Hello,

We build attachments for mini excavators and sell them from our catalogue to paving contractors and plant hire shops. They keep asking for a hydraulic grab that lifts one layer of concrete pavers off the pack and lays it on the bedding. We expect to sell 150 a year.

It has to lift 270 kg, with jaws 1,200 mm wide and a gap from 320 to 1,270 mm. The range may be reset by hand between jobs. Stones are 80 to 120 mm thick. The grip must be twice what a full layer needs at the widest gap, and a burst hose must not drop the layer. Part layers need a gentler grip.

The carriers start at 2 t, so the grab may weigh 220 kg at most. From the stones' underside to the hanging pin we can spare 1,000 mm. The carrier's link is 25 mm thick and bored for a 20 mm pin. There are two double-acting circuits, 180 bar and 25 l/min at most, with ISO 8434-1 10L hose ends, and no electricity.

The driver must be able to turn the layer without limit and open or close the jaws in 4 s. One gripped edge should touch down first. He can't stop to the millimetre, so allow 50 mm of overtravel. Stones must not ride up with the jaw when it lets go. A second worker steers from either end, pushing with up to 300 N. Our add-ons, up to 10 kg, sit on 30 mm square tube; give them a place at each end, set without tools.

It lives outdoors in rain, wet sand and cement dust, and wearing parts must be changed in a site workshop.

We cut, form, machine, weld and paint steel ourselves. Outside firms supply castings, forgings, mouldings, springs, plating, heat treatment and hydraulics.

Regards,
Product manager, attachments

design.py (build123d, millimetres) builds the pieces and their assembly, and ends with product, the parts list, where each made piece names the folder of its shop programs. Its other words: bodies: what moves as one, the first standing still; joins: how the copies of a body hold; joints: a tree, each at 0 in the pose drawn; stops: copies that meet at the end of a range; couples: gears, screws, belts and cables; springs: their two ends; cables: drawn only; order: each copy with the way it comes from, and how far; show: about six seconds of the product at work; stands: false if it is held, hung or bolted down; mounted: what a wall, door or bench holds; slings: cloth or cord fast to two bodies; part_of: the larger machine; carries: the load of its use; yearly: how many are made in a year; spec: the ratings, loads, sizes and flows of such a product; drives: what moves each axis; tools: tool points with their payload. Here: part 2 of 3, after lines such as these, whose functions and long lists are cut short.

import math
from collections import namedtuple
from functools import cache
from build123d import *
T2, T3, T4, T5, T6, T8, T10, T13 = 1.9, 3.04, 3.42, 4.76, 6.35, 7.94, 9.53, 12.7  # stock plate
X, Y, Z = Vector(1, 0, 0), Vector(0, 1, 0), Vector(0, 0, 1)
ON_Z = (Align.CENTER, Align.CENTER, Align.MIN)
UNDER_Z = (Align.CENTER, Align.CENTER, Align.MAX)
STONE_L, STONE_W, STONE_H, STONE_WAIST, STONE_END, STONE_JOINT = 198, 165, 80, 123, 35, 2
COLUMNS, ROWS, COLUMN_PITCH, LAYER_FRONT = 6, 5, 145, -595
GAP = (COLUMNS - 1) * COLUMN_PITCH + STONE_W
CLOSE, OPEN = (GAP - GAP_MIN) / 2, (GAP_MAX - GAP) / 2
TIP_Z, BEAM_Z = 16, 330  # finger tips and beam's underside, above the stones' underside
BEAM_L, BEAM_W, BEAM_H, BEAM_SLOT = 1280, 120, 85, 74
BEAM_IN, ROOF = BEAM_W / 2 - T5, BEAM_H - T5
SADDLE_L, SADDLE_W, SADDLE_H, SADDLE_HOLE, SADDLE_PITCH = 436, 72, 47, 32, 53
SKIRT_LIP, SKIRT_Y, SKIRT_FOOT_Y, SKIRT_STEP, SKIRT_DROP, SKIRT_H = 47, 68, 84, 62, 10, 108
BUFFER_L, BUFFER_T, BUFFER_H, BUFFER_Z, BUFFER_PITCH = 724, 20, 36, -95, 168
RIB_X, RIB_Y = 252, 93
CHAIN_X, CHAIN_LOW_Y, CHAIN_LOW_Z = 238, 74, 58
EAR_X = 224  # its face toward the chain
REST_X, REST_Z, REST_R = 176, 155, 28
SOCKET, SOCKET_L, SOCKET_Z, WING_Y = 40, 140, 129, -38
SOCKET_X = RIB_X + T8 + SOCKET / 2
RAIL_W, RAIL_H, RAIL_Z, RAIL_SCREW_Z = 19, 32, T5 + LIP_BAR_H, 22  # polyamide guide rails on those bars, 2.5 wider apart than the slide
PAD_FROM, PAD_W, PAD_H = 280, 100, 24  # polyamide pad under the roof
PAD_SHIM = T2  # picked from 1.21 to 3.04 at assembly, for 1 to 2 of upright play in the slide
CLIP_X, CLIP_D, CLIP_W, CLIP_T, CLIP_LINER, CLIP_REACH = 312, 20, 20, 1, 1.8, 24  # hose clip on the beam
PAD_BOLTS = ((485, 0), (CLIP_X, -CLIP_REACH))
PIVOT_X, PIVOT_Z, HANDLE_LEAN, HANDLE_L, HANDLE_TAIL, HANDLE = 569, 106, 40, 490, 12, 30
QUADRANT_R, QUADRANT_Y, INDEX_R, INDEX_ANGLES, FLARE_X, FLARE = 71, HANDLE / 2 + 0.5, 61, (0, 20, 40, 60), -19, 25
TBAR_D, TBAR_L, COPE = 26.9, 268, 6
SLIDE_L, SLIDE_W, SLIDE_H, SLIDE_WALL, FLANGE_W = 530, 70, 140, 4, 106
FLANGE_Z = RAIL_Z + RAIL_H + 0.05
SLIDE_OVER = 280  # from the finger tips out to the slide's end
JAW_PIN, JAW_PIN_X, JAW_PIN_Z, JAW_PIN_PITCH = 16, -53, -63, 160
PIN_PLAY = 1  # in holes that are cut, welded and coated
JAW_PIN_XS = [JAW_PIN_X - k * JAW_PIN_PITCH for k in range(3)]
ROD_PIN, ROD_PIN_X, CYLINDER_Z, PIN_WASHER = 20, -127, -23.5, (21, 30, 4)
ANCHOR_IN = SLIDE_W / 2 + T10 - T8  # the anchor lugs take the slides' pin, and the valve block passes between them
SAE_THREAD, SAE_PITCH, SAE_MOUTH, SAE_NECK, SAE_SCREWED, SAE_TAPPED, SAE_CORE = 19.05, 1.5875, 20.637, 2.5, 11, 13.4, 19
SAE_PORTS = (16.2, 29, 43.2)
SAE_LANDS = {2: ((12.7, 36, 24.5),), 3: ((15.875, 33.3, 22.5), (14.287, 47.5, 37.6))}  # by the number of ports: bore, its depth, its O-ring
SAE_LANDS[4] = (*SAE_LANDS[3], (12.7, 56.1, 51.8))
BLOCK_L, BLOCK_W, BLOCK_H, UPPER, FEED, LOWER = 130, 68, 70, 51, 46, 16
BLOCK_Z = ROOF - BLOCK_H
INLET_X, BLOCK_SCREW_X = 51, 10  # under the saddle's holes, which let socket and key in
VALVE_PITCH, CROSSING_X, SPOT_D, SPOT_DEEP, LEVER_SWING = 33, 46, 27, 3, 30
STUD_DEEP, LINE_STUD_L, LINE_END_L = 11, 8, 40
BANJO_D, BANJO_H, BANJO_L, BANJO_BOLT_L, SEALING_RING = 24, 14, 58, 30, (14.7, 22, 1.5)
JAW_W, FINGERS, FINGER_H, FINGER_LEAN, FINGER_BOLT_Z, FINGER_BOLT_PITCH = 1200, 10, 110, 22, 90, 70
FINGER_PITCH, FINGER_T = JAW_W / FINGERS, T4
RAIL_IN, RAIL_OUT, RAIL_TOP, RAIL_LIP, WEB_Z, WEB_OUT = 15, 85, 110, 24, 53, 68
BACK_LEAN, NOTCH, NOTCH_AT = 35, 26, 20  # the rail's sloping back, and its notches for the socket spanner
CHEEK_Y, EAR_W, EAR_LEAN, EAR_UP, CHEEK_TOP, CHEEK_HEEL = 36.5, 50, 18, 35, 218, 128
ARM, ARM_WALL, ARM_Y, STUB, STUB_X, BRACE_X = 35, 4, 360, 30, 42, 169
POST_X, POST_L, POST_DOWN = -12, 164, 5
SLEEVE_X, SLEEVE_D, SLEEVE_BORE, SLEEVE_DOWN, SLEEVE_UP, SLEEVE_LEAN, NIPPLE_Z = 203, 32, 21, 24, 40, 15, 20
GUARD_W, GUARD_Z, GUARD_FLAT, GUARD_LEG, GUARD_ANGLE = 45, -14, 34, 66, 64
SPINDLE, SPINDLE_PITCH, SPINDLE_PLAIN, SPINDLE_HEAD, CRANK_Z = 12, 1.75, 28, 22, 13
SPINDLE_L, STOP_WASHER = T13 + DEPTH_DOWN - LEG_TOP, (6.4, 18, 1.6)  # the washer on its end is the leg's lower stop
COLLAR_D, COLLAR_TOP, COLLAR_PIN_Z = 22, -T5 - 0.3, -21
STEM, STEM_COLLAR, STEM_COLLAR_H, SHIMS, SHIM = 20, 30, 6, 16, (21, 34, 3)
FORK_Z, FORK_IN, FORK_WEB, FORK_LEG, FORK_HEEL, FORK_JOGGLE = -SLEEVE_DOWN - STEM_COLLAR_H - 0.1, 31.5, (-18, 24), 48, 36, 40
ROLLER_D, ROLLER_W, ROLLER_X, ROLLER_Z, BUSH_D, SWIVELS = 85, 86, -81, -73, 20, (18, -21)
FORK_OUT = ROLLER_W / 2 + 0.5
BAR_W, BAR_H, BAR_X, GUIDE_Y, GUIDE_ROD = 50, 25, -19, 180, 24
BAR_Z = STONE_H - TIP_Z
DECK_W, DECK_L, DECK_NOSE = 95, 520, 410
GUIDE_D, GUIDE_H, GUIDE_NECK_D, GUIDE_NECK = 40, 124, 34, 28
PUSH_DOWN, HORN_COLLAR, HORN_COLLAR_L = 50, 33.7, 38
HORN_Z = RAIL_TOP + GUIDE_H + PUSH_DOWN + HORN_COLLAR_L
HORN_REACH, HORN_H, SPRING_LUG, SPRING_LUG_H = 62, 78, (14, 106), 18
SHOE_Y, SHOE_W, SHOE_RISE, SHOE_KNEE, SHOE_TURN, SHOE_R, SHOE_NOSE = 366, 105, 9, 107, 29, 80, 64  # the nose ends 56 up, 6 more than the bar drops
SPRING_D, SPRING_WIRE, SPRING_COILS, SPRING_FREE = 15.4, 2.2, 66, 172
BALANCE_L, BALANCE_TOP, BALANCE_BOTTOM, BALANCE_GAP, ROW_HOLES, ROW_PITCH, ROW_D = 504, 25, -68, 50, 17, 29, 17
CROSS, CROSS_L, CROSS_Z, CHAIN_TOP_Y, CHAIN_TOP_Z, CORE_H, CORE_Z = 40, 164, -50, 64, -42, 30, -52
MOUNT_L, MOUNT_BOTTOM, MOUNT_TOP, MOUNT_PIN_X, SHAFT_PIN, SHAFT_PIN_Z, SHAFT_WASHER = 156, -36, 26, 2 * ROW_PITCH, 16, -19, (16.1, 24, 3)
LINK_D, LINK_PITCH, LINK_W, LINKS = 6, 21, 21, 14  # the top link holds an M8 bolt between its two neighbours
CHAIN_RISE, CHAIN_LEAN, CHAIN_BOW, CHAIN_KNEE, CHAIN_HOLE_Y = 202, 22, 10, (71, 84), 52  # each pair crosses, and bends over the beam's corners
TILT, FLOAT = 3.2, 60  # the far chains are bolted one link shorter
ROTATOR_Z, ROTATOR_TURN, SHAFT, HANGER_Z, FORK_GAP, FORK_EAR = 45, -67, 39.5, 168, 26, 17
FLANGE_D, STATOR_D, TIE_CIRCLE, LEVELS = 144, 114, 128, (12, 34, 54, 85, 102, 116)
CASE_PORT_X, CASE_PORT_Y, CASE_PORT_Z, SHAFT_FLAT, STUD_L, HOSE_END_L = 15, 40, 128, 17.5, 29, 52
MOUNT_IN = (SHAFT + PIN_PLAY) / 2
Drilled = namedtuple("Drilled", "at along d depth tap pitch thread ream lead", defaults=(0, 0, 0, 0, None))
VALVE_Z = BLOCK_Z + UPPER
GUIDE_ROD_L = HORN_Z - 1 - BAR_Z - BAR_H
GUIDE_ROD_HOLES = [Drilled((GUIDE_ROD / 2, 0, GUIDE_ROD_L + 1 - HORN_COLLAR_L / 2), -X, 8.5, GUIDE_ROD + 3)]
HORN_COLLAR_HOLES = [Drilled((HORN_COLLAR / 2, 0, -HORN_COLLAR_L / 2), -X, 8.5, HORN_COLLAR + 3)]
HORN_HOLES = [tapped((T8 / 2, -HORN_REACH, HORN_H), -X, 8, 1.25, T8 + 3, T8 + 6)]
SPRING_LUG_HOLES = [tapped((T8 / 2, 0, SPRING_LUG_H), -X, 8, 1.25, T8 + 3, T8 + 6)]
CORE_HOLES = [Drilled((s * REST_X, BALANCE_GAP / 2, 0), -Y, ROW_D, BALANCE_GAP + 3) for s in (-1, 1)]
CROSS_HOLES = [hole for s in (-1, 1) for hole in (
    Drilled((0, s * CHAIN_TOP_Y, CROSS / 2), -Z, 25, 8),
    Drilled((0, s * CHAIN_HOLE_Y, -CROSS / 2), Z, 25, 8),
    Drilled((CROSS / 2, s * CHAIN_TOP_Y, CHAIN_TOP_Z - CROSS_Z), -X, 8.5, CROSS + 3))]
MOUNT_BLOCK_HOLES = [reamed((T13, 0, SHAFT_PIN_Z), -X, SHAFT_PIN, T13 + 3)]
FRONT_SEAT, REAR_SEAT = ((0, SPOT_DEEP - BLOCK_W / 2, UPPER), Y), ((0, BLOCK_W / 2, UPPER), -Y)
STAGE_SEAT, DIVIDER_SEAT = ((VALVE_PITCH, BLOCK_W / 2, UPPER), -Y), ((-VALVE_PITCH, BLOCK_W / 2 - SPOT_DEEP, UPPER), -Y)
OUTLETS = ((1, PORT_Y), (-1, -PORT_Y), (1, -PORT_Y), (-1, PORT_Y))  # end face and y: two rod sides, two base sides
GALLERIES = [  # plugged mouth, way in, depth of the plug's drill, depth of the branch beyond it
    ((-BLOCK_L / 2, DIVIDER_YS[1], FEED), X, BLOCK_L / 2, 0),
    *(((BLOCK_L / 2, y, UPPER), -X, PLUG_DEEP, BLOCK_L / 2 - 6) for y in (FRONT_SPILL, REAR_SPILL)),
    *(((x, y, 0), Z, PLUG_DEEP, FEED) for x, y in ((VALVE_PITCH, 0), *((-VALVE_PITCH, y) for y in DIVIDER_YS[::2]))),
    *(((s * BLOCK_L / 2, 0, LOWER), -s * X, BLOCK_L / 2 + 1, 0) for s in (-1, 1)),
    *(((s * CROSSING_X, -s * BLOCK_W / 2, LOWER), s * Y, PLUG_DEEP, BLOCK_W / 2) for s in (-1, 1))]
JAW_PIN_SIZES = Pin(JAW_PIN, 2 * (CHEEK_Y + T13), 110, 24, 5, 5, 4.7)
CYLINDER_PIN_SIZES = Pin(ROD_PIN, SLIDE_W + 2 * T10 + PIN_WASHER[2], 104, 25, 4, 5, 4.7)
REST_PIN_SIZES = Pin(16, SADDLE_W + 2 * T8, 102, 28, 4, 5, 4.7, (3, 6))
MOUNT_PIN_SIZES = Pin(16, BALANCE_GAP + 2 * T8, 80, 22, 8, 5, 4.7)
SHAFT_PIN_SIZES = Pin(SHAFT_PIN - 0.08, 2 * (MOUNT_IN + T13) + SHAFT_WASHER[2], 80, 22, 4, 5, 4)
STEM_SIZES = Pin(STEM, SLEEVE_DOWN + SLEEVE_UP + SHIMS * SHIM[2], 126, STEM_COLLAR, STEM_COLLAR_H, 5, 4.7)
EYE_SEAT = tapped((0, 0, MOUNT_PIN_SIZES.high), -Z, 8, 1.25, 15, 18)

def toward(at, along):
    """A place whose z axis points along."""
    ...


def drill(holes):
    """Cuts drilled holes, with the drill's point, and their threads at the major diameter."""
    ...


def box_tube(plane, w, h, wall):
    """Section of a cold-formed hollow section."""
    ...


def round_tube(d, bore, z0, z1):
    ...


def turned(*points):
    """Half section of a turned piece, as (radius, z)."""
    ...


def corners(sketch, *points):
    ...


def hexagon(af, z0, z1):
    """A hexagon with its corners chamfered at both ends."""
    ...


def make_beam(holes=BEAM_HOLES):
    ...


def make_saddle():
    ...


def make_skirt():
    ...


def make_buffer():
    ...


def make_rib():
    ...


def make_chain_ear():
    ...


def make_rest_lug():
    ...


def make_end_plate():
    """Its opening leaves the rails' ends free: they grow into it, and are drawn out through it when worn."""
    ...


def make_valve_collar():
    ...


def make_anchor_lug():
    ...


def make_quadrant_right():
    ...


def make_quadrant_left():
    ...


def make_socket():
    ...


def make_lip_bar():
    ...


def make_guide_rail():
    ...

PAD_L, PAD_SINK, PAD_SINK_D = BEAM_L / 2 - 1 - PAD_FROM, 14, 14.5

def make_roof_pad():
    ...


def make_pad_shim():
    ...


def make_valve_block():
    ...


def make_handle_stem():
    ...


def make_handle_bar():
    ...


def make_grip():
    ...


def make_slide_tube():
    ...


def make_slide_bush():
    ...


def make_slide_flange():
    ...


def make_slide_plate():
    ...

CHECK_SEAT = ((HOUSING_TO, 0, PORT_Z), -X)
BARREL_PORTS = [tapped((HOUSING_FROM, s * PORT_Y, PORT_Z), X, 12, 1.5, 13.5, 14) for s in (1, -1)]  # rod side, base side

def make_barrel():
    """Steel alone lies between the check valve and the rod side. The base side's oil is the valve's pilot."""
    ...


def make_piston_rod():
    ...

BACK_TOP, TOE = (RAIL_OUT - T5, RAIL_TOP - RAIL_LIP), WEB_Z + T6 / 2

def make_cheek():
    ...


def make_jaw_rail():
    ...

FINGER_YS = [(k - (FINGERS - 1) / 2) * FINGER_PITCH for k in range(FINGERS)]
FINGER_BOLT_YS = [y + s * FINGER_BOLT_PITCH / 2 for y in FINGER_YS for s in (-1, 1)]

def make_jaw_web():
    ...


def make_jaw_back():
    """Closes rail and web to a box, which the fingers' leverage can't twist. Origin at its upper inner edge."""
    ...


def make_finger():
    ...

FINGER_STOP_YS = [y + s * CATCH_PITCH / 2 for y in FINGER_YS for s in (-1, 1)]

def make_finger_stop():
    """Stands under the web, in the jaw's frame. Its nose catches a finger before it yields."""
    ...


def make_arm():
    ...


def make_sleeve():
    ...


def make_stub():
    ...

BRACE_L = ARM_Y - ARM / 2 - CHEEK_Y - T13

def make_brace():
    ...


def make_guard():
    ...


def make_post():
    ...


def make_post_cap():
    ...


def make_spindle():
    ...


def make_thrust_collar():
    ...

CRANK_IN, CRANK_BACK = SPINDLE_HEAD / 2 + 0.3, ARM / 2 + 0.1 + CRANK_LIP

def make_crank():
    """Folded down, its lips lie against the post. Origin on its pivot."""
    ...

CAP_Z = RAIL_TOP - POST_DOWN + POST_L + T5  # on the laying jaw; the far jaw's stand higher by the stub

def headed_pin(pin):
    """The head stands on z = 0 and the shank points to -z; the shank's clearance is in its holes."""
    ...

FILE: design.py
# ================================================================ Push-off
def make_deck():
    with BuildPart() as deck:
        with BuildSketch():
            half = [(0, DECK_L / 2), (25 - DECK_W, DECK_NOSE / 2 + 25), (-DECK_W, DECK_NOSE / 2)]
            Polygon(*half, *((x, -y) for x, y in reversed(half)), align=None)
            with Locations((POST_X - RAIL_IN, -GUIDE_Y), (POST_X - RAIL_IN, GUIDE_Y)):
                Circle(GUIDE_ROD / 2 + 1.5, mode=Mode.SUBTRACT)
        extrude(amount=-T5)
    return deck.part


GUIDE_BORE = GUIDE_ROD + PIN_PLAY


def make_guide_sleeve():
    r, neck, step = GUIDE_D / 2, GUIDE_NECK_D / 2, GUIDE_H - GUIDE_NECK
    with BuildPart() as sleeve:
        revolve(turned((GUIDE_BORE / 2, 0), (r, 0), (r, step - 1), (r - 1, step), (neck, step), (neck, GUIDE_H - 1), (neck - 1, GUIDE_H), (GUIDE_BORE / 2, GUIDE_H)))
    return sleeve.part


def make_push_bar():
    with BuildPart() as bar:
        extrude(box_tube(Plane.XZ, BAR_W, BAR_H, 2.5), JAW_W / 2, both=True)
    return bar.part


SHOE_IN = SHOE_W / 2 - T3
SOLE = [Vector(), Vector(-SHOE_KNEE, 0), Vector(-SHOE_KNEE, 0) + Vector(-SHOE_NOSE, 0).rotate(Axis.Z, -SHOE_TURN)]  # root, knee and tip of the shoe's underside
NOSE_UP = Y.rotate(Axis.Z, -SHOE_TURN)


def make_shoe():
    """A ski that leads the bar onto the stones from its lowest place. Origin at the lower edge of the end that is welded on."""
    with BuildPart() as shoe:
        with BuildSketch(Plane.XZ):
            with BuildLine():
                sole = FilletPolyline(*SOLE, radius=SHOE_R + T3)
                top = FilletPolyline(SOLE[0] + Y * T3, SOLE[1] + (Y + NOSE_UP) * T3 / (1 + NOSE_UP.Y), SOLE[2] + NOSE_UP * T3, radius=SHOE_R)
                for end in (0, 1):
                    Line(sole @ end, top @ end)
            make_face()
        extrude(amount=SHOE_IN, both=True)
        nose = Pos(SOLE[2].X, 0, SOLE[2].Y) * Rot(0, SHOE_TURN, 0)
        with BuildSketch(Plane(Pos(-17, 0, 0)), Plane(nose * Pos(24, 0, 0))):
            SlotOverall(13, 6)
        extrude(amount=T3, mode=Mode.SUBTRACT)
    return shoe.part


def make_shoe_side():  # its lower edge follows the nose, so that no corner meets the stones
    root, knee, tip, top = (p.rotate(Axis.Z, -SHOE_RISE) for p in (*SOLE, SOLE[2] + NOSE_UP * T3))
    with BuildPart() as side:
        with BuildSketch(Plane.XZ):
            with BuildLine():
                FilletPolyline(root, knee, tip, radius=SHOE_R + T3)
                Polyline(tip, top, (0, BAR_H), root)
            make_face()
        extrude(amount=T3 / 2, both=True)
    return side.part


def make_guide_rod():
    with BuildPart() as rod:
        Cylinder(GUIDE_ROD / 2, GUIDE_ROD_L, align=ON_Z)
        drill(GUIDE_ROD_HOLES)
    return rod.part


HORN_COLLAR_WALL = 4.5


def make_horn_collar():
    with BuildPart() as collar:
        add(round_tube(HORN_COLLAR, HORN_COLLAR - 2 * HORN_COLLAR_WALL, -HORN_COLLAR_L, 0))
        drill(HORN_COLLAR_HOLES)
    return collar.part


def make_horn():
    r = HORN_COLLAR / 2
    with BuildPart() as horn:
        with BuildSketch(Plane.YZ) as outline:
            with BuildLine():
                eye = CenterArc((-HORN_REACH, HORN_H), 14, 55, 165)
                Polyline(eye @ 1, (-r, 18), (-r, 0), (r, 0), (r, 34), eye @ 0)
            make_face()
            fillet(corners(outline, (r, 34), (-r, 18)), 25)
        extrude(amount=T8 / 2, both=True)
        drill(HORN_HOLES)
    return horn.part


def make_spring_lug():
    with BuildPart() as lug:
        with BuildSketch(Plane.YZ):
            Rectangle(28, SPRING_LUG_H, align=(Align.CENTER, Align.MIN))
            with Locations((0, SPRING_LUG_H)):
                Circle(14)
        extrude(amount=T8 / 2, both=True)
        drill(SPRING_LUG_HOLES)
    return lug.part


HOOK_OUT, HOOK_GRIP = 15, 28  # along the bolt: from the plate's middle to the spring, and from head to nut
SPRING_FOOT = Vector(SPRING_LUG[0] - HOOK_OUT, SPRING_LUG[1], RAIL_TOP + SPRING_LUG_H)
SPRING_HEAD = Vector(POST_X - HOOK_OUT, GUIDE_Y - HORN_REACH, HORN_Z + HORN_H)
SPRING_CLEAR = 5  # from a bolt's axis to the spring's end
SPRING_L = round((SPRING_HEAD - SPRING_FOOT).length - 2 * SPRING_CLEAR, 1)


def make_push_spring():
    return round_tube(SPRING_D, SPRING_D - 2 * SPRING_WIRE, 0, SPRING_L)


# ================================================================ Balance bar and rotator mount
CORE_L = 2 * CHAIN_X - CROSS


def make_balance_plate():
    shelf = CROSS_Z + CROSS / 2
    with BuildPart() as plate:
        with BuildSketch(Plane.XZ) as outline:
            half = [(CORE_L / 2, BALANCE_BOTTOM), (CORE_L / 2, shelf), (BALANCE_L / 2, shelf), (BALANCE_L / 2, BALANCE_TOP)]
            Polygon(*half, *((-x, z) for x, z in reversed(half)), align=None)
            fillet(outline.vertices().group_by(Axis.Y)[-1], 22)
            with GridLocations(ROW_PITCH, 0, ROW_HOLES, 1):
                Circle(ROW_D / 2, mode=Mode.SUBTRACT)
            with Locations((-REST_X, CORE_Z), (REST_X, CORE_Z)):
                Circle(ROW_D / 2, mode=Mode.SUBTRACT)
        extrude(amount=T8 / 2, both=True)
    return plate.part


def make_balance_core():
    with BuildPart() as core:
        extrude(box_tube(Plane.YZ, BALANCE_GAP, CORE_H, 4), CORE_L / 2, both=True)
        drill(CORE_HOLES)
    return core.part


def make_cross_tube():
    with BuildPart() as tube:
        extrude(box_tube(Plane.XZ, CROSS, CROSS, 4), CROSS_L / 2, both=True)
        drill(CROSS_HOLES)
    return tube.part


def make_mount_cheek():
    with BuildPart() as cheek:
        with BuildSketch(Plane.XZ) as outline:
            half = [(30, MOUNT_BOTTOM), (MOUNT_L / 2, -14), (MOUNT_L / 2, 14), (50, MOUNT_TOP)]
            Polygon(*half, *((-x, z) for x, z in reversed(half)), align=None)
            with Locations((-MOUNT_PIN_X, 0), (MOUNT_PIN_X, 0)):
                Circle(ROW_D / 2, mode=Mode.SUBTRACT)
        extrude(amount=T4 / 2, both=True)
    return cheek.part


def make_mount_lid():
    with BuildPart() as lid:
        with BuildSketch():
            RectangleRounded(110, 72, 26)
            Circle(MOUNT_IN, mode=Mode.SUBTRACT)
        extrude(amount=T6)
    return lid.part


def make_mount_block():  # between the cheeks, left and right of the shaft: the pair takes its weight and torque
    with BuildPart() as block:
        with BuildSketch(Plane.YZ):
            with Locations((0, MOUNT_TOP)):
                Rectangle(2 * MOUNT_IN, MOUNT_TOP - MOUNT_BOTTOM, align=(Align.CENTER, Align.MAX))
        extrude(amount=T13)
        drill(MOUNT_BLOCK_HOLES)
    return block.part


def make_shaft_pin():
    return headed_pin(SHAFT_PIN_SIZES)


def make_jaw_pin():
    return headed_pin(JAW_PIN_SIZES)


def make_cylinder_pin():
    return headed_pin(CYLINDER_PIN_SIZES)


def make_rest_pin():
    return headed_pin(REST_PIN_SIZES)


def make_mount_pin():
    with BuildPart() as pin:
        add(headed_pin(MOUNT_PIN_SIZES))
        drill([EYE_SEAT])
    return pin.part


# ================================================================ Bought units
FEEDS = ((-6, 90), (6, 98))  # rotary feed: x of each drilling in the shaft, and the level of its groove


def make_rotator_case():
    cone, base, stator, head, top, guard = LEVELS
    rim, bore = FLANGE_D / 2, SHAFT / 2 + 0.05
    with BuildPart() as case:
        with BuildSketch(Plane.XY.offset(top)):  # hose guard
            with BuildLine():
                nose = CenterArc((0, -105), 58, 180, 180)
                Polyline(nose @ 1, (60, -30), (58, 30), (34, 68), (-34, 68), (-58, 30), (-60, -30), nose @ 0)
            make_face()
            with Locations((0, -112)):
                SlotOverall(82, 68, mode=Mode.SUBTRACT)
        extrude(amount=guard - top)
        fillet(case.edges().filter_by(Axis.Z, reverse=True), 5)
        revolve(turned((0, cone), (41, cone), (44, cone + 3), (55, base), (rim - 2, base), (rim, base + 2), (rim, stator), (STATOR_D / 2, stator),
                       (STATOR_D / 2, head), (rim, head), (rim, top - 3), (rim - 3, top), (0, top)))
        with Locations((0, 0, base - 10)):
            with PolarLocations(TIE_CIRCLE / 2, 10, start_angle=12):  # tie bolts
                Cylinder(4, top - base, align=ON_Z)
        with BuildSketch(Plane.XY.offset(base - 6)):
            with PolarLocations(TIE_CIRCLE / 2, 10, start_angle=12):
                RegularPolygon(5, 6, major_radius=False)
        extrude(amount=9)
        for s in (-1, 1):
            with BuildPart() as ear:
                with BuildSketch(Plane.XZ.offset(s * FORK_GAP / 2)):
                    with BuildLine():
                        crown = CenterArc((0, HANGER_Z), 27, 7, 166)
                        Polyline(crown @ 1, (-35, top + 2), (35, top + 2), crown @ 0)
                    make_face()
                extrude(amount=s * FORK_EAR)
                fillet(ear.edges().filter_by_position(Axis.Z, guard, HANGER_Z + 30).filter_by(Axis.Y, reverse=True), 4)
            with Locations((0, s * (CASE_PORT_Y - 9), top + 1)):
                Box(50, 18, CASE_PORT_Z + 10 - top, align=ON_Z)
        drill([Drilled((x, s * CASE_PORT_Y, CASE_PORT_Z), -s * Y, 6, 17, 14, 1.5, STUD_DEEP + 0.5) for x in (-CASE_PORT_X, CASE_PORT_X) for s in (-1, 1)])
        with Locations(toward((0, 0, HANGER_Z), Y)):
            Cylinder(10.15, 80, mode=Mode.SUBTRACT)
        # seal seat, lower journal, thrust bearing seat, vane chamber, upper journal with its two feed grooves
        grooves = [p for _, z in FEEDS for p in ((bore, z - 2), (26, z - 2), (26, z + 2), (bore, z + 2))]
        revolve(turned((0, cone), (26, cone), (26, cone + 7), (bore, cone + 7), (bore, stator - 13), (30, stator - 13), (30, stator - 0.1), (49, stator - 0.1),
                       (49, head), (bore, head), *grooves, (bore, top + 4), (0, top + 4)), mode=Mode.SUBTRACT)
        for s, (_, z) in zip((-1, 1), FEEDS):  # the front ports reach the grooves, the rear ones the vane chamber
            foot = Vector(s * CASE_PORT_X, -26, 0)
            drill([Drilled(foot + Z * CASE_PORT_Z, -Z, 4, CASE_PORT_Z - z + 2), Drilled(foot + Z * z, -foot, 3, 6),
                   Drilled((s * CASE_PORT_X, 27, CASE_PORT_Z), Vector(s * 14, 7, head - CASE_PORT_Z), 4, CASE_PORT_Z - head + 4)])
    return case.part


def make_rotator_shaft():
    stator, head, top = LEVELS[2:5]
    r, bottom = SHAFT / 2, MOUNT_BOTTOM + 1 - ROTATOR_Z
    with BuildPart() as shaft:
        revolve(turned((0, bottom), (r - 1, bottom), (r, bottom + 1), (r, stator), (38, stator), (38, head - 0.1), (r, head - 0.1), (r, top + 3), (0, top + 3)))
        with Locations((0, 0, stator)):  # vanes
            with PolarLocations(43, 6):
                Box(11.6, 6, head - stator - 0.1, align=ON_Z)
        with Locations(toward((0, 0, SHAFT_PIN_Z - ROTATOR_Z), X)):
            Cylinder(SHAFT_PIN / 2 + 0.05, 2 * SHAFT, mode=Mode.SUBTRACT)
        for s, (x, z) in zip((-1, 1), FEEDS):
            with Locations(toward((s * SHAFT_FLAT, 0, 0), s * X)):  # the stud seals on this flat
                Box(22.4, 22.4, 5, align=ON_Z, mode=Mode.SUBTRACT)
            drill([Drilled((s * SHAFT_FLAT, 0, 0), -s * X, 8, 12, 14, 1.5, STUD_DEEP + 0.5), Drilled((x, 0, 0), Z, 5, z + 3), Drilled((x, 0, z), s * X, 3.5, 12)])
    return shaft.part


def make_rotator_bearing():  # thrust ball bearing 51108
    with BuildPart() as bearing:
        for z in (0, 9):
            add(round_tube(60, 40, z, z + 4))
        with Locations((0, 0, 6.5)):
            with PolarLocations(25, 16):
                Sphere(3.6)
    return bearing.part


def make_rotator_seal():  # drawn free: shaft and seat squeeze it by an eighth
    return round_tube(52.6, SHAFT - 1.2, 0, 7)


HANGER_GRIP = FORK_GAP + 2 * FORK_EAR + 0.5


def make_hanger_pin():
    with BuildPart() as pin:
        revolve(turned((0, 6), (15, 6), (16, 5), (16, 0), (10, 0), (10, -HANGER_GRIP), (8, -HANGER_GRIP), (8, -HANGER_GRIP - 25), (6.8, -HANGER_GRIP - 26), (0, -HANGER_GRIP - 26)))
    return pin.part


def make_stud(flats, port, cone, length, bore):
    """Straight 24 degree stud fitting; the hose's nut begins at length."""
    with BuildPart() as stud:
        add(hexagon(flats, 0, length - 2))
        Cylinder(port / 2, STUD_DEEP, align=UNDER_Z)
        with Locations((0, 0, length + 9)):
            Cylinder(cone / 2, 12, align=UNDER_Z)
        Hole(bore / 2)
    return stud.part


def make_port_nipple():
    """Short 24 degree stud fitting for the carrier's hoses."""
    with BuildPart() as nipple:
        add(hexagon(19, 0, 6))
        Cylinder(7, STUD_DEEP, align=UNDER_Z)
        with Locations((0, 0, 5)):
            Cylinder(8, 11, align=ON_Z)
        Hole(3.5)
    return nipple.part


def make_banjo():  # eye and crimped ferrule of a DN8 hose
    with BuildPart() as banjo:
        Cylinder(BANJO_D / 2, BANJO_H, align=ON_Z)
        with BuildSketch(Plane.XY.offset(BANJO_H / 2)):
            Polygon((0, 0), (0, 5.5), (22, 5.5), (22, 9), (24, 10), (BANJO_L, 10), (BANJO_L, 0), align=None)
        revolve(axis=Axis((0, 0, BANJO_H / 2), X))
        Hole(7.1)
        with Locations((0, 0, BANJO_H / 2)):
            Cylinder(9.5, 7, mode=Mode.SUBTRACT)
        drill([Drilled((BANJO_L, 0, BANJO_H / 2), -X, 6, BANJO_L)])
    return banjo.part


def make_banjo_bolt():
    with BuildPart() as bolt:
        add(hexagon(19, 0, 7))
        Cylinder(SEALING_RING[1] / 2, 1.5, align=ON_Z)
        revolve(shank(14, BANJO_BOLT_L))
        drill([Drilled((0, 0, -BANJO_BOLT_L), Z, 7, BANJO_BOLT_L - 5), Drilled((7, 0, -SEALING_RING[2] - BANJO_H / 2), -X, 5, 14)])
    return bolt.part


def make_hose_end(flats, cone, ferrule, length, bore):
    """Swivel nut and crimped ferrule of a hose."""
    r, neck = ferrule / 2, bore / 2 + 2.5
    with BuildPart() as end:
        add(hexagon(flats, 0, 17))
        revolve(turned((0, 16), (neck, 16), (neck, 20), (r - 1, 20), (r, 22), (r, length), (0, length)))
        Cylinder(cone / 2, 9, align=ON_Z, mode=Mode.SUBTRACT)
        Hole(bore / 2)
    return end.part


CORD, GLAND_DEEP, GLAND_W, LAND, WAIST = 1.78, 1.4, 2.4, 2.2, 4.5  # the cartridges' O-rings are squeezed by a fifth
RELIEF_OUT, STAGE_OUT, VALVE_HEX = 40, 28, 8  # from the seat to the hexagon, which lies outside the beam


def land(bore, z):
    """A cartridge's sealing land with its O-ring groove, as (radius, z) from the top down."""
    r, floor, half = bore / 2 - 0.03, bore / 2 - GLAND_DEEP, GLAND_W / 2
    return [(WAIST, z + LAND), (r, z + LAND), (r, z + half), (floor, z + half), (floor, z - half), (r, z - half), (r, z - LAND), (WAIST, z - LAND)]


def cartridge(ways, flats, out):
    """Outside of a screw-in valve for an SAE 08 cavity, with its hexagon out from the seat."""
    r, neck = SAE_THREAD / 2, SAE_MOUTH / 2 - GLAND_DEEP
    stem = [p for bore, _, ring in SAE_LANDS[ways] for p in land(bore, -ring)][:-1]
    with BuildPart() as valve:
        revolve(turned((0, out + 1), (10.8, out + 1), (10.8, 1.5), (12, 1.5), (12, 0), (neck, 0), (neck, -SAE_NECK), (r, -SAE_NECK),
                       (r, -SAE_SCREWED), (WAIST, -SAE_SCREWED), *stem, (0, stem[-1][1])))
        add(hexagon(flats, out, out + VALVE_HEX))
    return valve.part


def make_valve_rings(ways):  # sold on their cartridge
    with BuildPart() as rings:
        for bore, _, ring in ((SAE_MOUTH, SAE_NECK, SAE_NECK / 2), *SAE_LANDS[ways]):
            with Locations((0, 0, -ring)):
                Torus((bore - GLAND_DEEP) / 2, CORD / 2)
    return rings.part


def make_check_valve():  # drawn shut
    return cartridge(3, 22, 2)


def make_pressure_valve():  # drawn shut
    with BuildPart() as valve:
        add(cartridge(2, 24, RELIEF_OUT))
        with Locations((0, 0, RELIEF_OUT + VALVE_HEX)):  # cap over the adjuster
            Cylinder(8, 2, align=ON_Z)
        chamfer(valve.edges().sort_by(Axis.Z)[-1], 0.6)
    return valve.part


def make_stage_valve():  # drawn shut
    with BuildPart() as valve:
        add(cartridge(2, 24, STAGE_OUT))
        with Locations((0, 0, STAGE_OUT + VALVE_HEX)):
            Cylinder(4, 20, align=UNDER_Z, mode=Mode.SUBTRACT)
    return valve.part


def make_pressure_lever():
    with BuildPart() as lever:
        with BuildSketch():
            Circle(10)
            with Locations((24, 0)):
                SlotOverall(62, 11)
        extrude(amount=6)
        Cylinder(3.98, 19, align=UNDER_Z)
    return lever.part


def make_divider():
    with BuildPart() as divider:
        add(cartridge(4, 22, 4))
        drill([Drilled((0, 0, 2.5 - SAE_PORTS[0]), -Z, 5.5, SAE_PORTS[2] - SAE_PORTS[0] + 5),
               *(Drilled(across * WAIST - Z * depth, -across, 4, 2 * WAIST) for depth in SAE_PORTS for across in (X, Y))])
    return divider.part


def chain(end, spare):
    """Runs from the front of the balance bar to the back of the beam; origin on the beam's underside.
    The first link lies spare on top of the bolt; with two spare, the last one sticks out beside the beam."""
    r = (LINK_W - LINK_D) / 2
    side = (LINK_PITCH + LINK_D) / 2 - r
    with BuildPart() as link:
        with BuildLine(Plane.XZ):
            Line((-r, 0), (-r, side))
            ThreePointArc((-r, side), (0, side + r), (r, side))
            Line((r, side), (r, -side))
            ThreePointArc((r, -side), (0, -side - r), (-r, -side))
            Line((-r, -side), (-r, 0))
        with BuildSketch():
            with Locations((-r, 0)):
                Circle(LINK_D / 2)
        sweep()
    top = Vector(0, -CHAIN_TOP_Y, CHAIN_LOW_Z + CHAIN_RISE - end * CHAIN_X * math.sin(math.radians(TILT)))
    knee, foot = Vector(0, *CHAIN_KNEE), Vector(0, CHAIN_LOW_Y, CHAIN_LOW_Z)
    down, out, bolt = (-Z).rotate(Axis.X, CHAIN_LEAN), (foot - knee).normalized(), 4.03
    mouth = top + down * 34
    crossing = mouth + (knee - mouth) * mouth.Y / (mouth.Y - knee.Y)
    with BuildLine() as path:
        Polyline(top - down * (bolt + LINK_D), mouth, crossing + X * CHAIN_BOW, (crossing + knee) / 2, knee, foot + out * bolt)
    loaded = LINKS - spare
    eyes = [path.wire() @ (k / loaded) for k in range(loaded + 1)]
    middles = [(a + b) / 2 for a, b in zip(eyes, eyes[1:-1])] + [foot + out * (bolt - LINK_PITCH / 2)]
    twists = [0, 0, *[-45] * (loaded - 4), *[90 * (spare - 1)] * 2]  # the end links must lie square to their bolts
    places = [Plane(middle, x_dir=X.cross(b - a), z_dir=b - a).location * Rot(0, 0, 90 * k + twist) for k, (middle, a, b, twist) in enumerate(zip(middles, eyes, eyes[1:], twists))]
    places.append(Pos(top - down * (bolt + LINK_D / 2 + 0.1)) * Rot(-10, 0, 0) * Pos(0, 0, r) * Rot(0, 28, 0) * Pos(0, 0, side))
    if spare == 2:
        places.append(Pos(foot - out * (bolt + LINK_D / 2 + 0.1)) * Rot(-92, 0, 0) * Pos(0, 0, side + r))
    return Part([place * link.part.solid() for place in places])


def make_laying_chain():
    return chain(-1, 1)


def make_far_chain():
    return chain(1, 2)


def make_paver_layer():
    w, waist, end = STONE_W / 2, STONE_WAIST / 2, STONE_L / 2
    with BuildPart() as stone:
        with BuildSketch():
            quarter = [(waist, STONE_END + STONE_JOINT), (w, end - STONE_END), (w, end)]
            half = [*((x, -y) for x, y in reversed(quarter)), *quarter]
            Polygon(*half, *((-x, -y) for x, y in half), align=None)
        extrude(amount=STONE_H)
        chamfer(stone.edges().group_by(Axis.Z)[-1], 1.5)
    pitch = STONE_L + STONE_JOINT
    return Part([Pos((c - (COLUMNS - 1) / 2) * COLUMN_PITCH, LAYER_FRONT + end + (r + c % 2 / 2) * pitch, 0) * stone.part.solid()
                 for c in range(COLUMNS) for r in range(ROWS)])


# ================================================================ Standard parts
HEX = {6: (10, 4, 5.2, 7), 8: (13, 5.3, 6.8, 9.2), 10: (16, 6.4, 8.4, 11.4), 12: (18, 7.5, 10.8, 14.4), 16: (24, 10, 14.8, 19.6)}  # flats, head, nut, lock nut


def shank(d, length):
    return turned((0, 0), (d / 2, 0), (d / 2, 0.6 - length), (d / 2 - 0.6, -length), (0, -length))


@cache
def make_bolt(d, length):
    with BuildPart() as bolt:
        add(hexagon(HEX[d][0], 0, HEX[d][1]))
        revolve(shank(d, length))
    return bolt.part


@cache
def make_lock_nut(d):
    af, _, high, top = HEX[d]
    with BuildPart() as nut:
        add(hexagon(af, 0, high))
        revolve(turned((0, high), (0.47 * af, high), (0.4 * af, top), (0, top)))
        Hole(d / 2)
    return nut.part


def make_nut(d):
    with BuildPart() as nut:
        add(hexagon(HEX[d][0], 0, HEX[d][2]))
        Hole(d / 2)
    return nut.part


def make_dome_nut(d):
    af, top = HEX[d][0], 2 * d
    with BuildPart() as nut:
        add(hexagon(af, 0, 0.8 * d))
        with BuildSketch(Plane.XZ):
            with BuildLine():
                dome = CenterArc((0, top - 0.475 * af), 0.475 * af, 0, 90)
                Polyline(dome @ 1, (0, 0.8 * d), (0.475 * af, 0.8 * d), dome @ 0)
            make_face()
        revolve()
        Cylinder(d / 2, 1.2 * d, align=ON_Z, mode=Mode.SUBTRACT)
    return nut.part


def socket_screw(half, top, key, depth):
    with BuildPart() as screw:
        revolve(half)
        with BuildSketch(Plane.XY.offset(top)):
            RegularPolygon(key / 2, 6, major_radius=False)
        extrude(amount=-depth, mode=Mode.SUBTRACT)
    return screw.part


@cache
def make_cap_screw(d, length):
    head, key = {6: (10, 5), 8: (13, 6)}[d]
    return socket_screw(shank(d, length) + turned((0, 0), (head / 2, 0), (head / 2, 0.9 * d), (0.45 * head, d), (0, d)), d, key, 0.55 * d)


def make_button_screw():
    return socket_screw(shank(8, 25) + turned((0, 0), (7, 0), (7, 0.7), (6.3, 1.8), (4.8, 3.4), (3, 4.4), (0, 4.4)), 4.4, 5, 2.6)


def make_plug():  # its taper thread is drawn parallel
    return socket_screw(shank(8, 8), 0, 4, 4)


def make_washer(bore, d, t):
    return round_tube(d, bore, 0, t)


WELD_NUT_H = 8


def make_weld_nut():
    with BuildPart() as nut:
        add(hexagon(17, 0, WELD_NUT_H))
        Hole(5)
    return nut.part


CLIP_LOOP, CLIP_LEGS = CLIP_D / 2 + CLIP_LINER + CLIP_T, 2 * CLIP_T + 0.2


def make_clip_band():
    """The hose runs along y, and the screw stands toward +x."""
    r, bend, upper, end = CLIP_LOOP - CLIP_T / 2, 1.5 + CLIP_T / 2, CLIP_LEGS - CLIP_T / 2, CLIP_REACH + CLIP_W / 2
    fall = math.degrees(math.asin((CLIP_LOOP - upper - bend) / (r + bend)))
    knee = (r + bend) * math.cos(math.radians(fall))
    with BuildPart() as band:
        with BuildLine(Plane.XZ):
            Line((end, CLIP_T / 2), (0, CLIP_T / 2))
            CenterArc((0, CLIP_LOOP), r, -90, -270 - fall)
            CenterArc((knee, upper + bend), bend, 180 - fall, 90 + fall)
            Line((knee, upper), (end, upper))
        with BuildSketch(Plane((end, 0, CLIP_T / 2), x_dir=Y, z_dir=-X)):
            Rectangle(CLIP_W, CLIP_T)
        sweep()
        with Locations((CLIP_REACH, 0)):
            Hole(8.4 / 2)
        fillet(band.edges().filter_by(Axis.Z).group_by(Axis.X)[-1], 0.4 * CLIP_W)
    return band.part


def make_clip_liner():
    with BuildPart() as liner:
        with BuildSketch(Plane.YZ) as channel:  # it grips the band's edges
            with Locations((0, -0.8)):
                Rectangle(CLIP_W + 2.4, CLIP_T + CLIP_LINER + 0.8, align=(Align.CENTER, Align.MIN))
            with Locations((0, CLIP_T / 2)):
                Rectangle(CLIP_W + 0.1, CLIP_T + 0.1, mode=Mode.SUBTRACT)
            with Locations((0, -0.5)):
                Rectangle(CLIP_W - 4, 1.2, mode=Mode.SUBTRACT)
        extrude(amount=8.3)
        revolve(channel.sketch, axis=Axis((0, 0, CLIP_LOOP), Y), revolution_arc=298)
        split(bisect_by=Plane.XY)  # the screw presses its lips flat on the beam
    return liner.part


def make_wing_screw():
    with BuildPart() as screw:
        Cone(10, 8.25, 12, align=ON_Z)
        for s in (-1, 1):
            with BuildSketch(Plane.XZ):
                with BuildLine():
                    lobe = ThreePointArc((s * 22, 10), (s * 24, 21.5), (s * 11, 22.5))
                    Polyline(lobe @ 1, (s * 3, 10), (s * 7, 2), lobe @ 0)
                make_face()
            extrude(amount=2.2, both=True)
        revolve(shank(10, 25))
    return screw.part


def make_eye_bolt():
    with BuildPart() as bolt:
        revolve(shank(8, 13) + turned((0, 0), (10, 0), (10, 2.7), (2.2, 6), (0, 6)))
        with Locations(Location((0, 0, 18.5), (90, 0, 0))):
            Torus(14, 4)
    return bolt.part


NIPPLE_THREAD, NIPPLE_HEX = 5.5, 3


def make_grease_nipple():
    head = [(0, 0), (3, 0), (2.45, 1.4), (2.45, 2.8), (3.25, 3.8), (3.25, 4.9), (1.6, 7.5), (1, 7.5), (1, 6.9), (0, 7.4)]
    with BuildPart() as nipple:
        revolve(shank(6, NIPPLE_THREAD))
        with BuildSketch():
            RegularPolygon(3.5, 6, major_radius=False, rotation=30)
        extrude(amount=NIPPLE_HEX)
        revolve(turned(*((r, NIPPLE_HEX + z) for r, z in head)))
        with Locations((0, 0, NIPPLE_HEX)):
            Cylinder(1.25, NIPPLE_THREAD + NIPPLE_HEX, align=UNDER_Z, mode=Mode.SUBTRACT)
    return nipple.part


SPRING_PIN_D, SPRING_PIN_L, SPRING_PIN_WALL = 4, 20, 0.8


def make_spring_pin():
    with BuildPart() as pin:
        Cylinder(SPRING_PIN_D / 2, SPRING_PIN_L, align=UNDER_Z)
        chamfer(pin.edges().filter_by(GeomType.CIRCLE), 0.75, SPRING_PIN_WALL / 2)
        Hole(SPRING_PIN_D / 2 - SPRING_PIN_WALL)
        with Locations((0, -SPRING_PIN_D / 2, 0)):
            Box(0.5, SPRING_PIN_D, SPRING_PIN_L, align=UNDER_Z, mode=Mode.SUBTRACT)
    return pin.part


LINCH_D, LINCH_L, LINCH_HEAD, LINCH_TALL, LINCH_RING, LINCH_WIRE = 4.5, 42, 8.5, 8, 45, 2


def make_linch_pin():
    with BuildPart() as pin:
        Cylinder(LINCH_HEAD / 2, LINCH_TALL, align=ON_Z)
        fillet(pin.edges().filter_by(GeomType.CIRCLE).sort_by(Axis.Z)[-1], 0.25 * LINCH_HEAD)
        Cylinder(LINCH_D / 2, LINCH_L, align=UNDER_Z)
        chamfer(pin.edges().filter_by(GeomType.CIRCLE).sort_by(Axis.Z)[0], 0.6 * LINCH_D, 0.25 * LINCH_D)
        with Locations(toward((0, 0, LINCH_TALL / 2), X)):  # the ring's ends turn in this hole
            Cylinder(LINCH_WIRE / 2 + 0.15, LINCH_HEAD + 1, mode=Mode.SUBTRACT)
    return pin.part


def make_linch_ring():
    """Snapped shut, so that it rests on the side of its pin."""
    r, out = (LINCH_RING - LINCH_WIRE) / 2, (LINCH_HEAD + LINCH_WIRE) / 2
    drop = math.sqrt(r * r - out * out) + r
    shut = math.degrees(math.asin((LINCH_D + LINCH_WIRE + 0.1) / 2 / drop))
    with BuildLine(Plane.XZ) as path:
        Line((0.5, 0), (out, 0))
        ThreePointArc((out, 0), (0, -drop), (-out, 0))
        Line((-out, 0), (-0.5, 0))
        fillet([v for v in path.vertices() if abs(v.X) > 1], 1.5 * LINCH_WIRE)
    with BuildPart() as ring:
        with BuildSketch(Plane((0.5, 0, LINCH_TALL / 2), z_dir=X)):
            Circle(LINCH_WIRE / 2)
        sweep(path=Pos(0, 0, LINCH_TALL / 2) * Rot(shut, 0, 0) * path.line.wires()[0])
    return ring.part


def make_split_pin(d):
    """Half-round wire: the eye seats on z = 0, and the legs are bent round a pin of diameter d."""
    half, r = 1.1, d / 2
    with BuildPart() as pin:
        with Locations((0, 0, 1.5)):
            Cylinder(2 * half + 0.05, d + 3, align=UNDER_Z)
        for centre, radius, arc in ((4.3, 3.6, 360), (-r, r + half + 0.02, 180)):
            with BuildSketch(Plane.XY.offset(centre)):
                with Locations((radius, 0)):
                    Ellipse(half, 2 * half)
            revolve(axis=Axis((0, 0, centre), Y), revolution_arc=arc)
    return pin.part


# ================================================================ Places
def spot(place, x=0, y=0, z=0):
    return [round(v, 3) for v in (place * Pos(x, y, z)).position]


def way(place, along):
    return [round(v, 5) for v in (Location(Vector(), place.orientation) * Pos(along)).position]


def through(place, at, along, grip):
    """Places of a bolt's head and of its nut, grip apart about at; the head lies toward along."""
    return place * toward(Vector(at) + along * grip / 2, along), place * toward(Vector(at) - along * grip / 2, -along)

def pin_place(place, at, along, pin, turn=0):
    """A headed pin through at, its head toward along. Its cross hole is upright, or turned from there."""
    return place * Plane(Vector(at) + along * pin.grip / 2, x_dir=Z, z_dir=along).location * Rot(0, 0, turn)


def clip_place(place, pin):
    """A linch pin or split pin in the cross hole of the pin at place."""
    return place * Plane((pin.d / 2, 0, -pin.grip - pin.clear), x_dir=-Y, z_dir=X).location


PAIR = (-1, 1)  # front, rear
SIDES = (Rot(0, 0, 0), Rot(0, 0, 180))  # far jaw, laying jaw
FRAME = Pos(0, 0, BEAM_Z)
ENDS = [FRAME * side for side in SIDES]
BLOCK = FRAME * Pos(0, 0, BLOCK_Z)
CYLINDERS = [end * Pos(0, 0, CYLINDER_Z) for end in ENDS]
SLIDES = [end * Pos(GAP / 2 + SLIDE_OVER, 0, 0) for end in ENDS]
PIVOTS = [end * Pos(PIVOT_X, 0, PIVOT_Z) for end in ENDS]
HANDLES = [pivot * Rot(0, HANDLE_LEAN, 0) for pivot in PIVOTS]
JAWS = FAR, LAYING = [side * Pos(GAP / 2, 0, TIP_Z) for side in SIDES]
LEANS = [jaw * Rot(0, FINGER_LEAN, 0) for jaw in JAWS]
ARM_LEVELS = [jaw * Pos(0, s * ARM_Y, rise) for jaw, rise in zip(JAWS, (STUB, 0)) for s in PAIR]
ARMS = [level * Pos(SLEEVE_X, 0, RAIL_TOP + ARM / 2) for level in ARM_LEVELS]
SLEEVES = [arm * Rot(0, -SLEEVE_LEAN, 0) for arm in ARMS]
POSTS = [level * Pos(POST_X, 0, CAP_Z) for level in ARM_LEVELS]
CASTORS = [sleeve * Rot(0, 0, swivel) for sleeve, swivel in zip(SLEEVES[2:], SWIVELS)]
STEMS = [castor * Pos(0, 0, FORK_Z + STEM_COLLAR_H) * Rot(180, 0, -40) for castor in CASTORS]
AXLES = [castor * toward((ROLLER_X, 0, ROLLER_Z), Y) for castor in CASTORS]
GUIDES = [LAYING * Pos(POST_X, s * GUIDE_Y, 0) for s in PAIR]
HORNS = [guide * Pos(0, 0, HORN_Z) * Rot(0, 0, 90 - 90 * s) for guide, s in zip(GUIDES, PAIR)]
SPRING_ENDS = [[Vector(p.X, s * p.Y, p.Z) for p in (SPRING_FOOT, SPRING_HEAD)] for s in PAIR]
BALANCE = FRAME * Pos(0, 0, CHAIN_LOW_Z + CHAIN_RISE) * Rot(0, TILT, 0) * Pos(0, 0, -CHAIN_TOP_Z)
ROTOR = BALANCE * Pos(0, 0, ROTATOR_Z)
CASE = ROTOR * Rot(0, 0, ROTATOR_TURN)
HANGER = CASE * toward((0, HANGER_GRIP / 2, HANGER_Z), Y)

CORNERS = [(e, s) for e in (1, -1) for s in PAIR]
CHAINS = [FRAME * Pos(e * CHAIN_X, 0, 0) * Rot(0, 0, 90 + 90 * s) for e, s in CORNERS]
CHAIN_BOLTS = [*(through(BALANCE, (e * CHAIN_X, s * CHAIN_TOP_Y, CHAIN_TOP_Z), e * X, CROSS) for e, s in CORNERS),
               *(through(FRAME, (e * (RIB_X + T8 + EAR_X - T6) / 2, s * CHAIN_LOW_Y, CHAIN_LOW_Z), e * X, RIB_X + T8 - EAR_X + T6) for e, s in CORNERS)]
HANDLE_BOLTS = [through(handle, (0, 0, z), e * Y, 2 * (QUADRANT_Y + T5)) for z in (0, INDEX_R) for handle, e in zip(HANDLES, (1, -1))]
FINGER_BOLTS = [through(place, ((FINGER_T + T6) / 2, y, FINGER_BOLT_Z), -X, FINGER_T + T6) for place in LEANS for y in FINGER_BOLT_YS]
PAD_SCREWS = [(FRAME * toward((e * x, y, ROOF - PAD_SHIM - PAD_H + PAD_SINK), -Z), FRAME * Pos(e * x, y, BEAM_H + under))
              for e in (1, -1) for (x, y), under in zip(PAD_BOLTS, (0, CLIP_LEGS))]
HOSE_CLIPS = [FRAME * Pos(e * CLIP_X, 0, BEAM_H) * Rot(0, 0, -90) for e in (1, -1)]
STOP_WASHERS = [post * toward((0, 0, -SPINDLE_L), -Z) for post in POSTS]
SHOES = [LAYING * Pos(BAR_X - BAR_W / 2, s * SHOE_Y, BAR_Z) for s in PAIR]
CRANK_BOLTS = [through(post, (0, 0, CRANK_Z), Y, 2 * (CRANK_IN + T2)) for post in POSTS]
AXLE_BOLTS = [through(axle, (0, 0, 0), -Z, 2 * (FORK_OUT + T4)) for axle in AXLES]
HORN_BOLTS = [through(guide, (0, 0, HORN_Z - HORN_COLLAR_L / 2), X, HORN_COLLAR) for guide in GUIDES]
HOOK_BOLTS = [through(LAYING, p + X * (HOOK_OUT + (T8 - HOOK_GRIP) / 2), X, HOOK_GRIP) for ends in SPRING_ENDS for p in ends]
BUFFER_SCREWS = [FRAME * toward((k * BUFFER_PITCH, s * SKIRT_FOOT_Y, BUFFER_Z), s * Y) for s in PAIR for k in (-2, -1, 1, 2)]
BUFFER_BOLTS = [through(FRAME, (0, s * (SKIRT_FOOT_Y - (T4 + BUFFER_T) / 2), BUFFER_Z), -s * Y, T4 + BUFFER_T) for s in PAIR]
WASHERS = [*BUFFER_SCREWS, *(nut for _, nut in BUFFER_BOLTS)]
MIDDLE_SCREWS = [FRAME * toward((0, s * BEAM_W / 2, RAIL_SCREW_Z), s * Y) for s in PAIR]
MIDDLE_WASHERS = [*MIDDLE_SCREWS, *(head for head, _ in BUFFER_BOLTS)]  # the pair inside the buffers
PIN_BUSHES = [slide * toward((x, s * SLIDE_W / 2, JAW_PIN_Z), s * Y) for slide in SLIDES for s in PAIR for x in JAW_PIN_XS]
WELD_NUTS = [FRAME * toward((e * (SOCKET_X + SOCKET / 2), WING_Y, SOCKET_Z), e * X) for e in (1, -1)]

JAW_PINS = [pin_place(slide, (x, 0, JAW_PIN_Z), e * Y, JAW_PIN_SIZES, turn) for slide, e, turns in zip(SLIDES, (1, -1), ((0, 0), (-55, 0))) for x, turn in zip(JAW_PIN_XS, turns)]
CYLINDER_PINS = [pin_place(FRAME, (0, -PIN_WASHER[2] / 2, CYLINDER_Z), Y, CYLINDER_PIN_SIZES, 180),
                 *(pin_place(slide, (ROD_PIN_X, -e * PIN_WASHER[2] / 2, CYLINDER_Z), e * Y, CYLINDER_PIN_SIZES, turn) for slide, e, turn in zip(SLIDES, (1, -1), (90, 60)))]
REST_PINS = [pin_place(FRAME, (e * REST_X, 0, REST_Z), -Y, REST_PIN_SIZES) for e in (1, -1)]
MOUNT_PINS = [pin_place(BALANCE, (e * MOUNT_PIN_X, 0, 0), -Y, MOUNT_PIN_SIZES) for e in (1, -1)]
LINCH_PINS = [clip_place(place, pin) for places, pin in ((JAW_PINS, JAW_PIN_SIZES), (REST_PINS, REST_PIN_SIZES), (MOUNT_PINS, MOUNT_PIN_SIZES), (STEMS, STEM_SIZES)) for place in places]
SPLIT_PINS = [clip_place(place, CYLINDER_PIN_SIZES) for place in CYLINDER_PINS]
SHAFT_PIN_PLACE = pin_place(BALANCE, (-SHAFT_WASHER[2] / 2, 0, SHAFT_PIN_Z), X, SHAFT_PIN_SIZES, 150)
SHAFT_SPLIT_PIN = clip_place(SHAFT_PIN_PLACE, SHAFT_PIN_SIZES)

STUDS = [ROTOR * Plane((e * SHAFT_FLAT, 0, 0), x_dir=Y, z_dir=e * X).location for e in PAIR]
INLETS = [BLOCK * Pos(e * INLET_X, 0, BLOCK_H) * Rot(0, 0, 90 - 90 * e) for e in PAIR]  # close, open
BANJOS = [inlet * Pos(0, 0, SEALING_RING[2]) for inlet in INLETS]
BANJO_MOUTHS = [banjo * toward((0, 0, BANJO_H / 2), X) for banjo in BANJOS]
HOSE_ENDS = [stud * Pos(0, 0, STUD_L) for stud in STUDS]
LINE_STUDS = [*(BLOCK * toward((e * BLOCK_L / 2, y, LOWER), e * X) for e, y in OUTLETS),
              *(cylinder * toward(port.at, -X) for port in BARREL_PORTS for cylinder in CYLINDERS)]
LINE_ENDS = [stud * Pos(0, 0, LINE_STUD_L) for stud in LINE_STUDS]
CHECKS = [cylinder * Plane(CHECK_SEAT[0], x_dir=Y, z_dir=X).location for cylinder in CYLINDERS]
*RELIEFS, STAGE, DIVIDER = [BLOCK * Plane(at, x_dir=Z, z_dir=-along).location for at, along in (FRONT_SEAT, REAR_SEAT, STAGE_SEAT, DIVIDER_SEAT)]
LEVER = STAGE * Pos(0, 0, STAGE_OUT + VALVE_HEX) * Rot(0, 0, 180 + LEVER_SWING)

if __name__ == "__main__":
    def copies(piece, places):
        return [place * piece for place in places]

    def heads(bolts):
        return [head for head, _ in bolts]

    def nuts(bolts):
        return [nut for _, nut in bolts]

    assembly = Compound(children=[
        FRAME * make_beam(),  # Beam-1
        FRAME * Pos(0, 0, BEAM_H) * make_saddle(),  # Saddle-1
        *copies(make_skirt(), reversed(ENDS)),  # Skirt
        *copies(make_buffer(), [FRAME * Pos(0, s * (SKIRT_FOOT_Y - T4 - BUFFER_T / 2), BUFFER_Z) for s in PAIR]),  # Buffer
        *copies(make_rib(), [end * Pos(RIB_X + T8 / 2, 0, 0) for end in ENDS]),  # Rib
        *copies(make_chain_ear(), [FRAME * Pos(e * (EAR_X - T6 / 2), 0, 0) * Rot(0, 0, 90 - 90 * s) for e, s in CORNERS]),  # Chain ear
        *copies(make_rest_lug(), [end * Pos(REST_X, s * (SADDLE_W + T8) / 2, REST_Z) for end in ENDS for s in PAIR]),  # Rest lug
        *copies(make_end_plate(), [end * Pos(BEAM_L / 2, 0, 0) for end in ENDS]),  # End plate
        *copies(make_anchor_lug(), [FRAME * Pos(0, s * (ANCHOR_IN + T8 / 2), 0) for s in PAIR]),  # Anchor lug
        FRAME * toward((0, -BEAM_W / 2, VALVE_Z), -Y) * make_valve_collar(),  # Valve collar-1
        *copies(make_quadrant_right(), [pivot * Pos(0, QUADRANT_Y, 0) for pivot in PIVOTS]),  # Quadrant right
        *copies(make_quadrant_left(), [pivot * Pos(0, -QUADRANT_Y, 0) for pivot in PIVOTS]),  # Quadrant left
        *copies(make_socket(), [FRAME * Pos(e * SOCKET_X, 0, SOCKET_Z) * Rot(0, 90 - 90 * e, 0) for e in (1, -1)]),  # Socket
        *copies(make_weld_nut(), WELD_NUTS),  # Weld nut
        *copies(make_wing_screw(), [nut * Pos(0, 0, WELD_NUT_H) * Rot(0, 0, 55) for nut in WELD_NUTS]),  # Wing screw
        *copies(make_lip_bar(), [end * Pos(0, BEAM_SLOT / 2, T5) for end in reversed(ENDS)]),  # Lip bar
        *copies(make_guide_rail(), [end * Pos(0, BEAM_IN - RAIL_W, RAIL_Z) for end in reversed(ENDS)]),  # Guide rail
        *copies(make_pad_shim(), [end * Pos(PAD_FROM, 0, ROOF) for end in ENDS]),  # Pad shim
        *copies(make_roof_pad(), [end * Pos(PAD_FROM, 0, ROOF - PAD_SHIM) for end in ENDS]),  # Roof pad
        *copies(make_cap_screw(8, 30), heads(PAD_SCREWS)),  # Pad screw
        *copies(make_lock_nut(8), nuts(PAD_SCREWS)),  # Pad nut
        *copies(make_clip_band(), HOSE_CLIPS),  # Hose clip
        *copies(make_clip_liner(), HOSE_CLIPS),  # Hose clip liner
        *copies(make_washer(8.4, 16, 1.6), WASHERS),  # Washer
        *copies(make_button_screw(), [place * Pos(0, 0, 1.6) for place in BUFFER_SCREWS]),  # Buffer screw
        *copies(make_bolt(8, 40), [place * Pos(0, 0, 2) for place in heads(BUFFER_BOLTS)]),  # Buffer bolt
        *copies(make_nut(8), [place * Pos(0, 0, 1.6) for place in nuts(BUFFER_BOLTS)]),  # Buffer nut
        *copies(make_dome_nut(8), [place * Pos(0, 0, 1.6 + HEX[8][2]) for place in nuts(BUFFER_BOLTS)]),  # Dome nut
        *copies(make_washer(8.4, 24, 2), MIDDLE_WASHERS),  # Middle washer
        *copies(make_bolt(8, 25), [place * Pos(0, 0, 2) for place in MIDDLE_SCREWS]),  # Middle bolt
        BLOCK * make_valve_block(),  # Valve block-1
        *copies(make_cap_screw(6, 12), [FRAME * Pos(s * BLOCK_SCREW_X, 0, BEAM_H) for s in PAIR]),  # Block screw
        *copies(make_plug(), [BLOCK * toward(at, -along) for at, along, *_ in GALLERIES]),  # Plug
        *copies(make_pressure_valve(), RELIEFS),  # Pressure valve
        *copies(make_valve_rings(2), RELIEFS),  # Pressure valve rings
        STAGE * make_stage_valve(),  # Stage valve-1
        STAGE * make_valve_rings(2),  # Stage valve rings-1
        LEVER * make_pressure_lever(),  # Pressure lever-1
        DIVIDER * make_divider(),  # Flow divider-1
        DIVIDER * make_valve_rings(4),  # Flow divider rings-1
        *copies(make_check_valve(), CHECKS),  # Check valve
        *copies(make_valve_rings(3), CHECKS),  # Check valve rings
        *copies(make_washer(*SEALING_RING), [*INLETS, *(banjo * Pos(0, 0, BANJO_H) for banjo in BANJOS)]),  # Sealing ring
        *copies(make_banjo(), BANJOS),  # Banjo
        *copies(make_banjo_bolt(), [banjo * Pos(0, 0, BANJO_H + SEALING_RING[2]) for banjo in BANJOS]),  # Banjo bolt
        *copies(make_hose_end(19, 16, 20, HOSE_END_L, 7), HOSE_ENDS),  # Hose end
        *copies(make_stud(17, 12, 12, LINE_STUD_L, 4), LINE_STUDS),  # Line stud
        *copies(make_hose_end(14, 12, 13, LINE_END_L, 4), LINE_ENDS),  # Line end
        *copies(make_barrel(), CYLINDERS),  # Cylinder barrel
        *copies(make_piston_rod(), [cylinder * Pos(CLOSE, 0, 0) for cylinder in CYLINDERS]),  # Cylinder rod
        *copies(make_cylinder_pin(), CYLINDER_PINS),  # Cylinder pin
        *copies(make_washer(*PIN_WASHER), [pin * Pos(0, 0, -CYLINDER_PIN_SIZES.grip) for pin in CYLINDER_PINS]),  # Pin washer
        *copies(make_split_pin(ROD_PIN), SPLIT_PINS),  # Split pin
        *copies(make_slide_tube(), SLIDES),  # Slide tube
        *copies(make_slide_bush(), PIN_BUSHES),  # Slide bush
        *copies(make_slide_flange(), [slide * Pos(0, 0, FLANGE_Z) for slide in SLIDES]),  # Slide flange
        *copies(make_slide_plate(), [slide * Pos(0, s * (SLIDE_W + T10) / 2, 0) for slide in SLIDES for s in PAIR]),  # Slide plate
        *copies(make_handle_stem(), HANDLES),  # Handle stem
        *copies(make_handle_bar(), [handle * toward((0, 0, HANDLE_L), Y) for handle in HANDLES]),  # Handle bar
        *copies(make_grip(), [handle * toward((0, s * TBAR_L / 2, HANDLE_L), s * Y) for handle in HANDLES for s in PAIR]),  # Grip
        *copies(make_bolt(8, 55), heads(HANDLE_BOLTS)),  # Handle bolt
        *copies(make_lock_nut(8), nuts(HANDLE_BOLTS)),  # Handle nut
        *copies(make_cheek(), [jaw * Pos(0, s * (CHEEK_Y + T13 / 2), 0) for jaw in JAWS for s in PAIR]),  # Cheek
        *copies(make_jaw_rail(), JAWS),  # Jaw rail
        *copies(make_jaw_web(), JAWS),  # Jaw web
        *copies(make_jaw_back(), [jaw * Pos(BACK_TOP[0], 0, BACK_TOP[1]) * Rot(0, BACK_LEAN, 0) for jaw in JAWS]),  # Jaw back
        *copies(make_finger_stop(), [jaw * Pos(0, y, 0) for jaw in JAWS for y in FINGER_STOP_YS]),  # Finger stop
        *copies(make_finger(), [place * Pos(0, y, 0) for place in LEANS for y in FINGER_YS]),  # Finger
        *copies(make_bolt(10, 25), heads(FINGER_BOLTS)),  # Finger bolt
        *copies(make_lock_nut(10), nuts(FINGER_BOLTS)),  # Finger nut
        *copies(make_jaw_pin(), JAW_PINS),  # Jaw pin
        *copies(make_arm(), ARMS),  # Arm
        *copies(make_sleeve(), SLEEVES),  # Sleeve
        *copies(make_grease_nipple(), [sleeve * toward((SLEEVE_D / 2, 0, NIPPLE_Z), X) for sleeve in SLEEVES]),  # Grease nipple
        *copies(make_stub(), [FAR * Pos(STUB_X, s * ARM_Y, RAIL_TOP) for s in PAIR]),  # Stub
        *copies(make_brace(), [FAR * Pos(BRACE_X, s * (CHEEK_Y + T13 + BRACE_L / 2), RAIL_TOP + STUB + ARM / 2) for s in PAIR]),  # Brace
        *copies(make_guard(), [arm * Pos(-GUARD_Z * math.tan(math.radians(SLEEVE_LEAN)), 0, GUARD_Z) for arm in ARMS[2:]]),  # Guard
        *copies(make_post(), POSTS),  # Post
        *copies(make_post_cap(), POSTS),  # Post cap
        *copies(make_spindle(), POSTS),  # Spindle
        *copies(make_thrust_collar(), POSTS),  # Thrust collar
        *copies(make_washer(*STOP_WASHER), STOP_WASHERS),  # Stop washer
        *copies(make_cap_screw(6, 12), [washer * Pos(0, 0, STOP_WASHER[2]) for washer in STOP_WASHERS]),  # Stop screw
        *copies(make_spring_pin(), [post * toward((0, SPRING_PIN_L / 2, COLLAR_PIN_Z), Y) for post in POSTS]),  # Spring pin
        *copies(make_crank(), [post * Pos(0, 0, CRANK_Z) for post in POSTS]),  # Crank
        *copies(make_bolt(6, 35), heads(CRANK_BOLTS)),  # Crank bolt
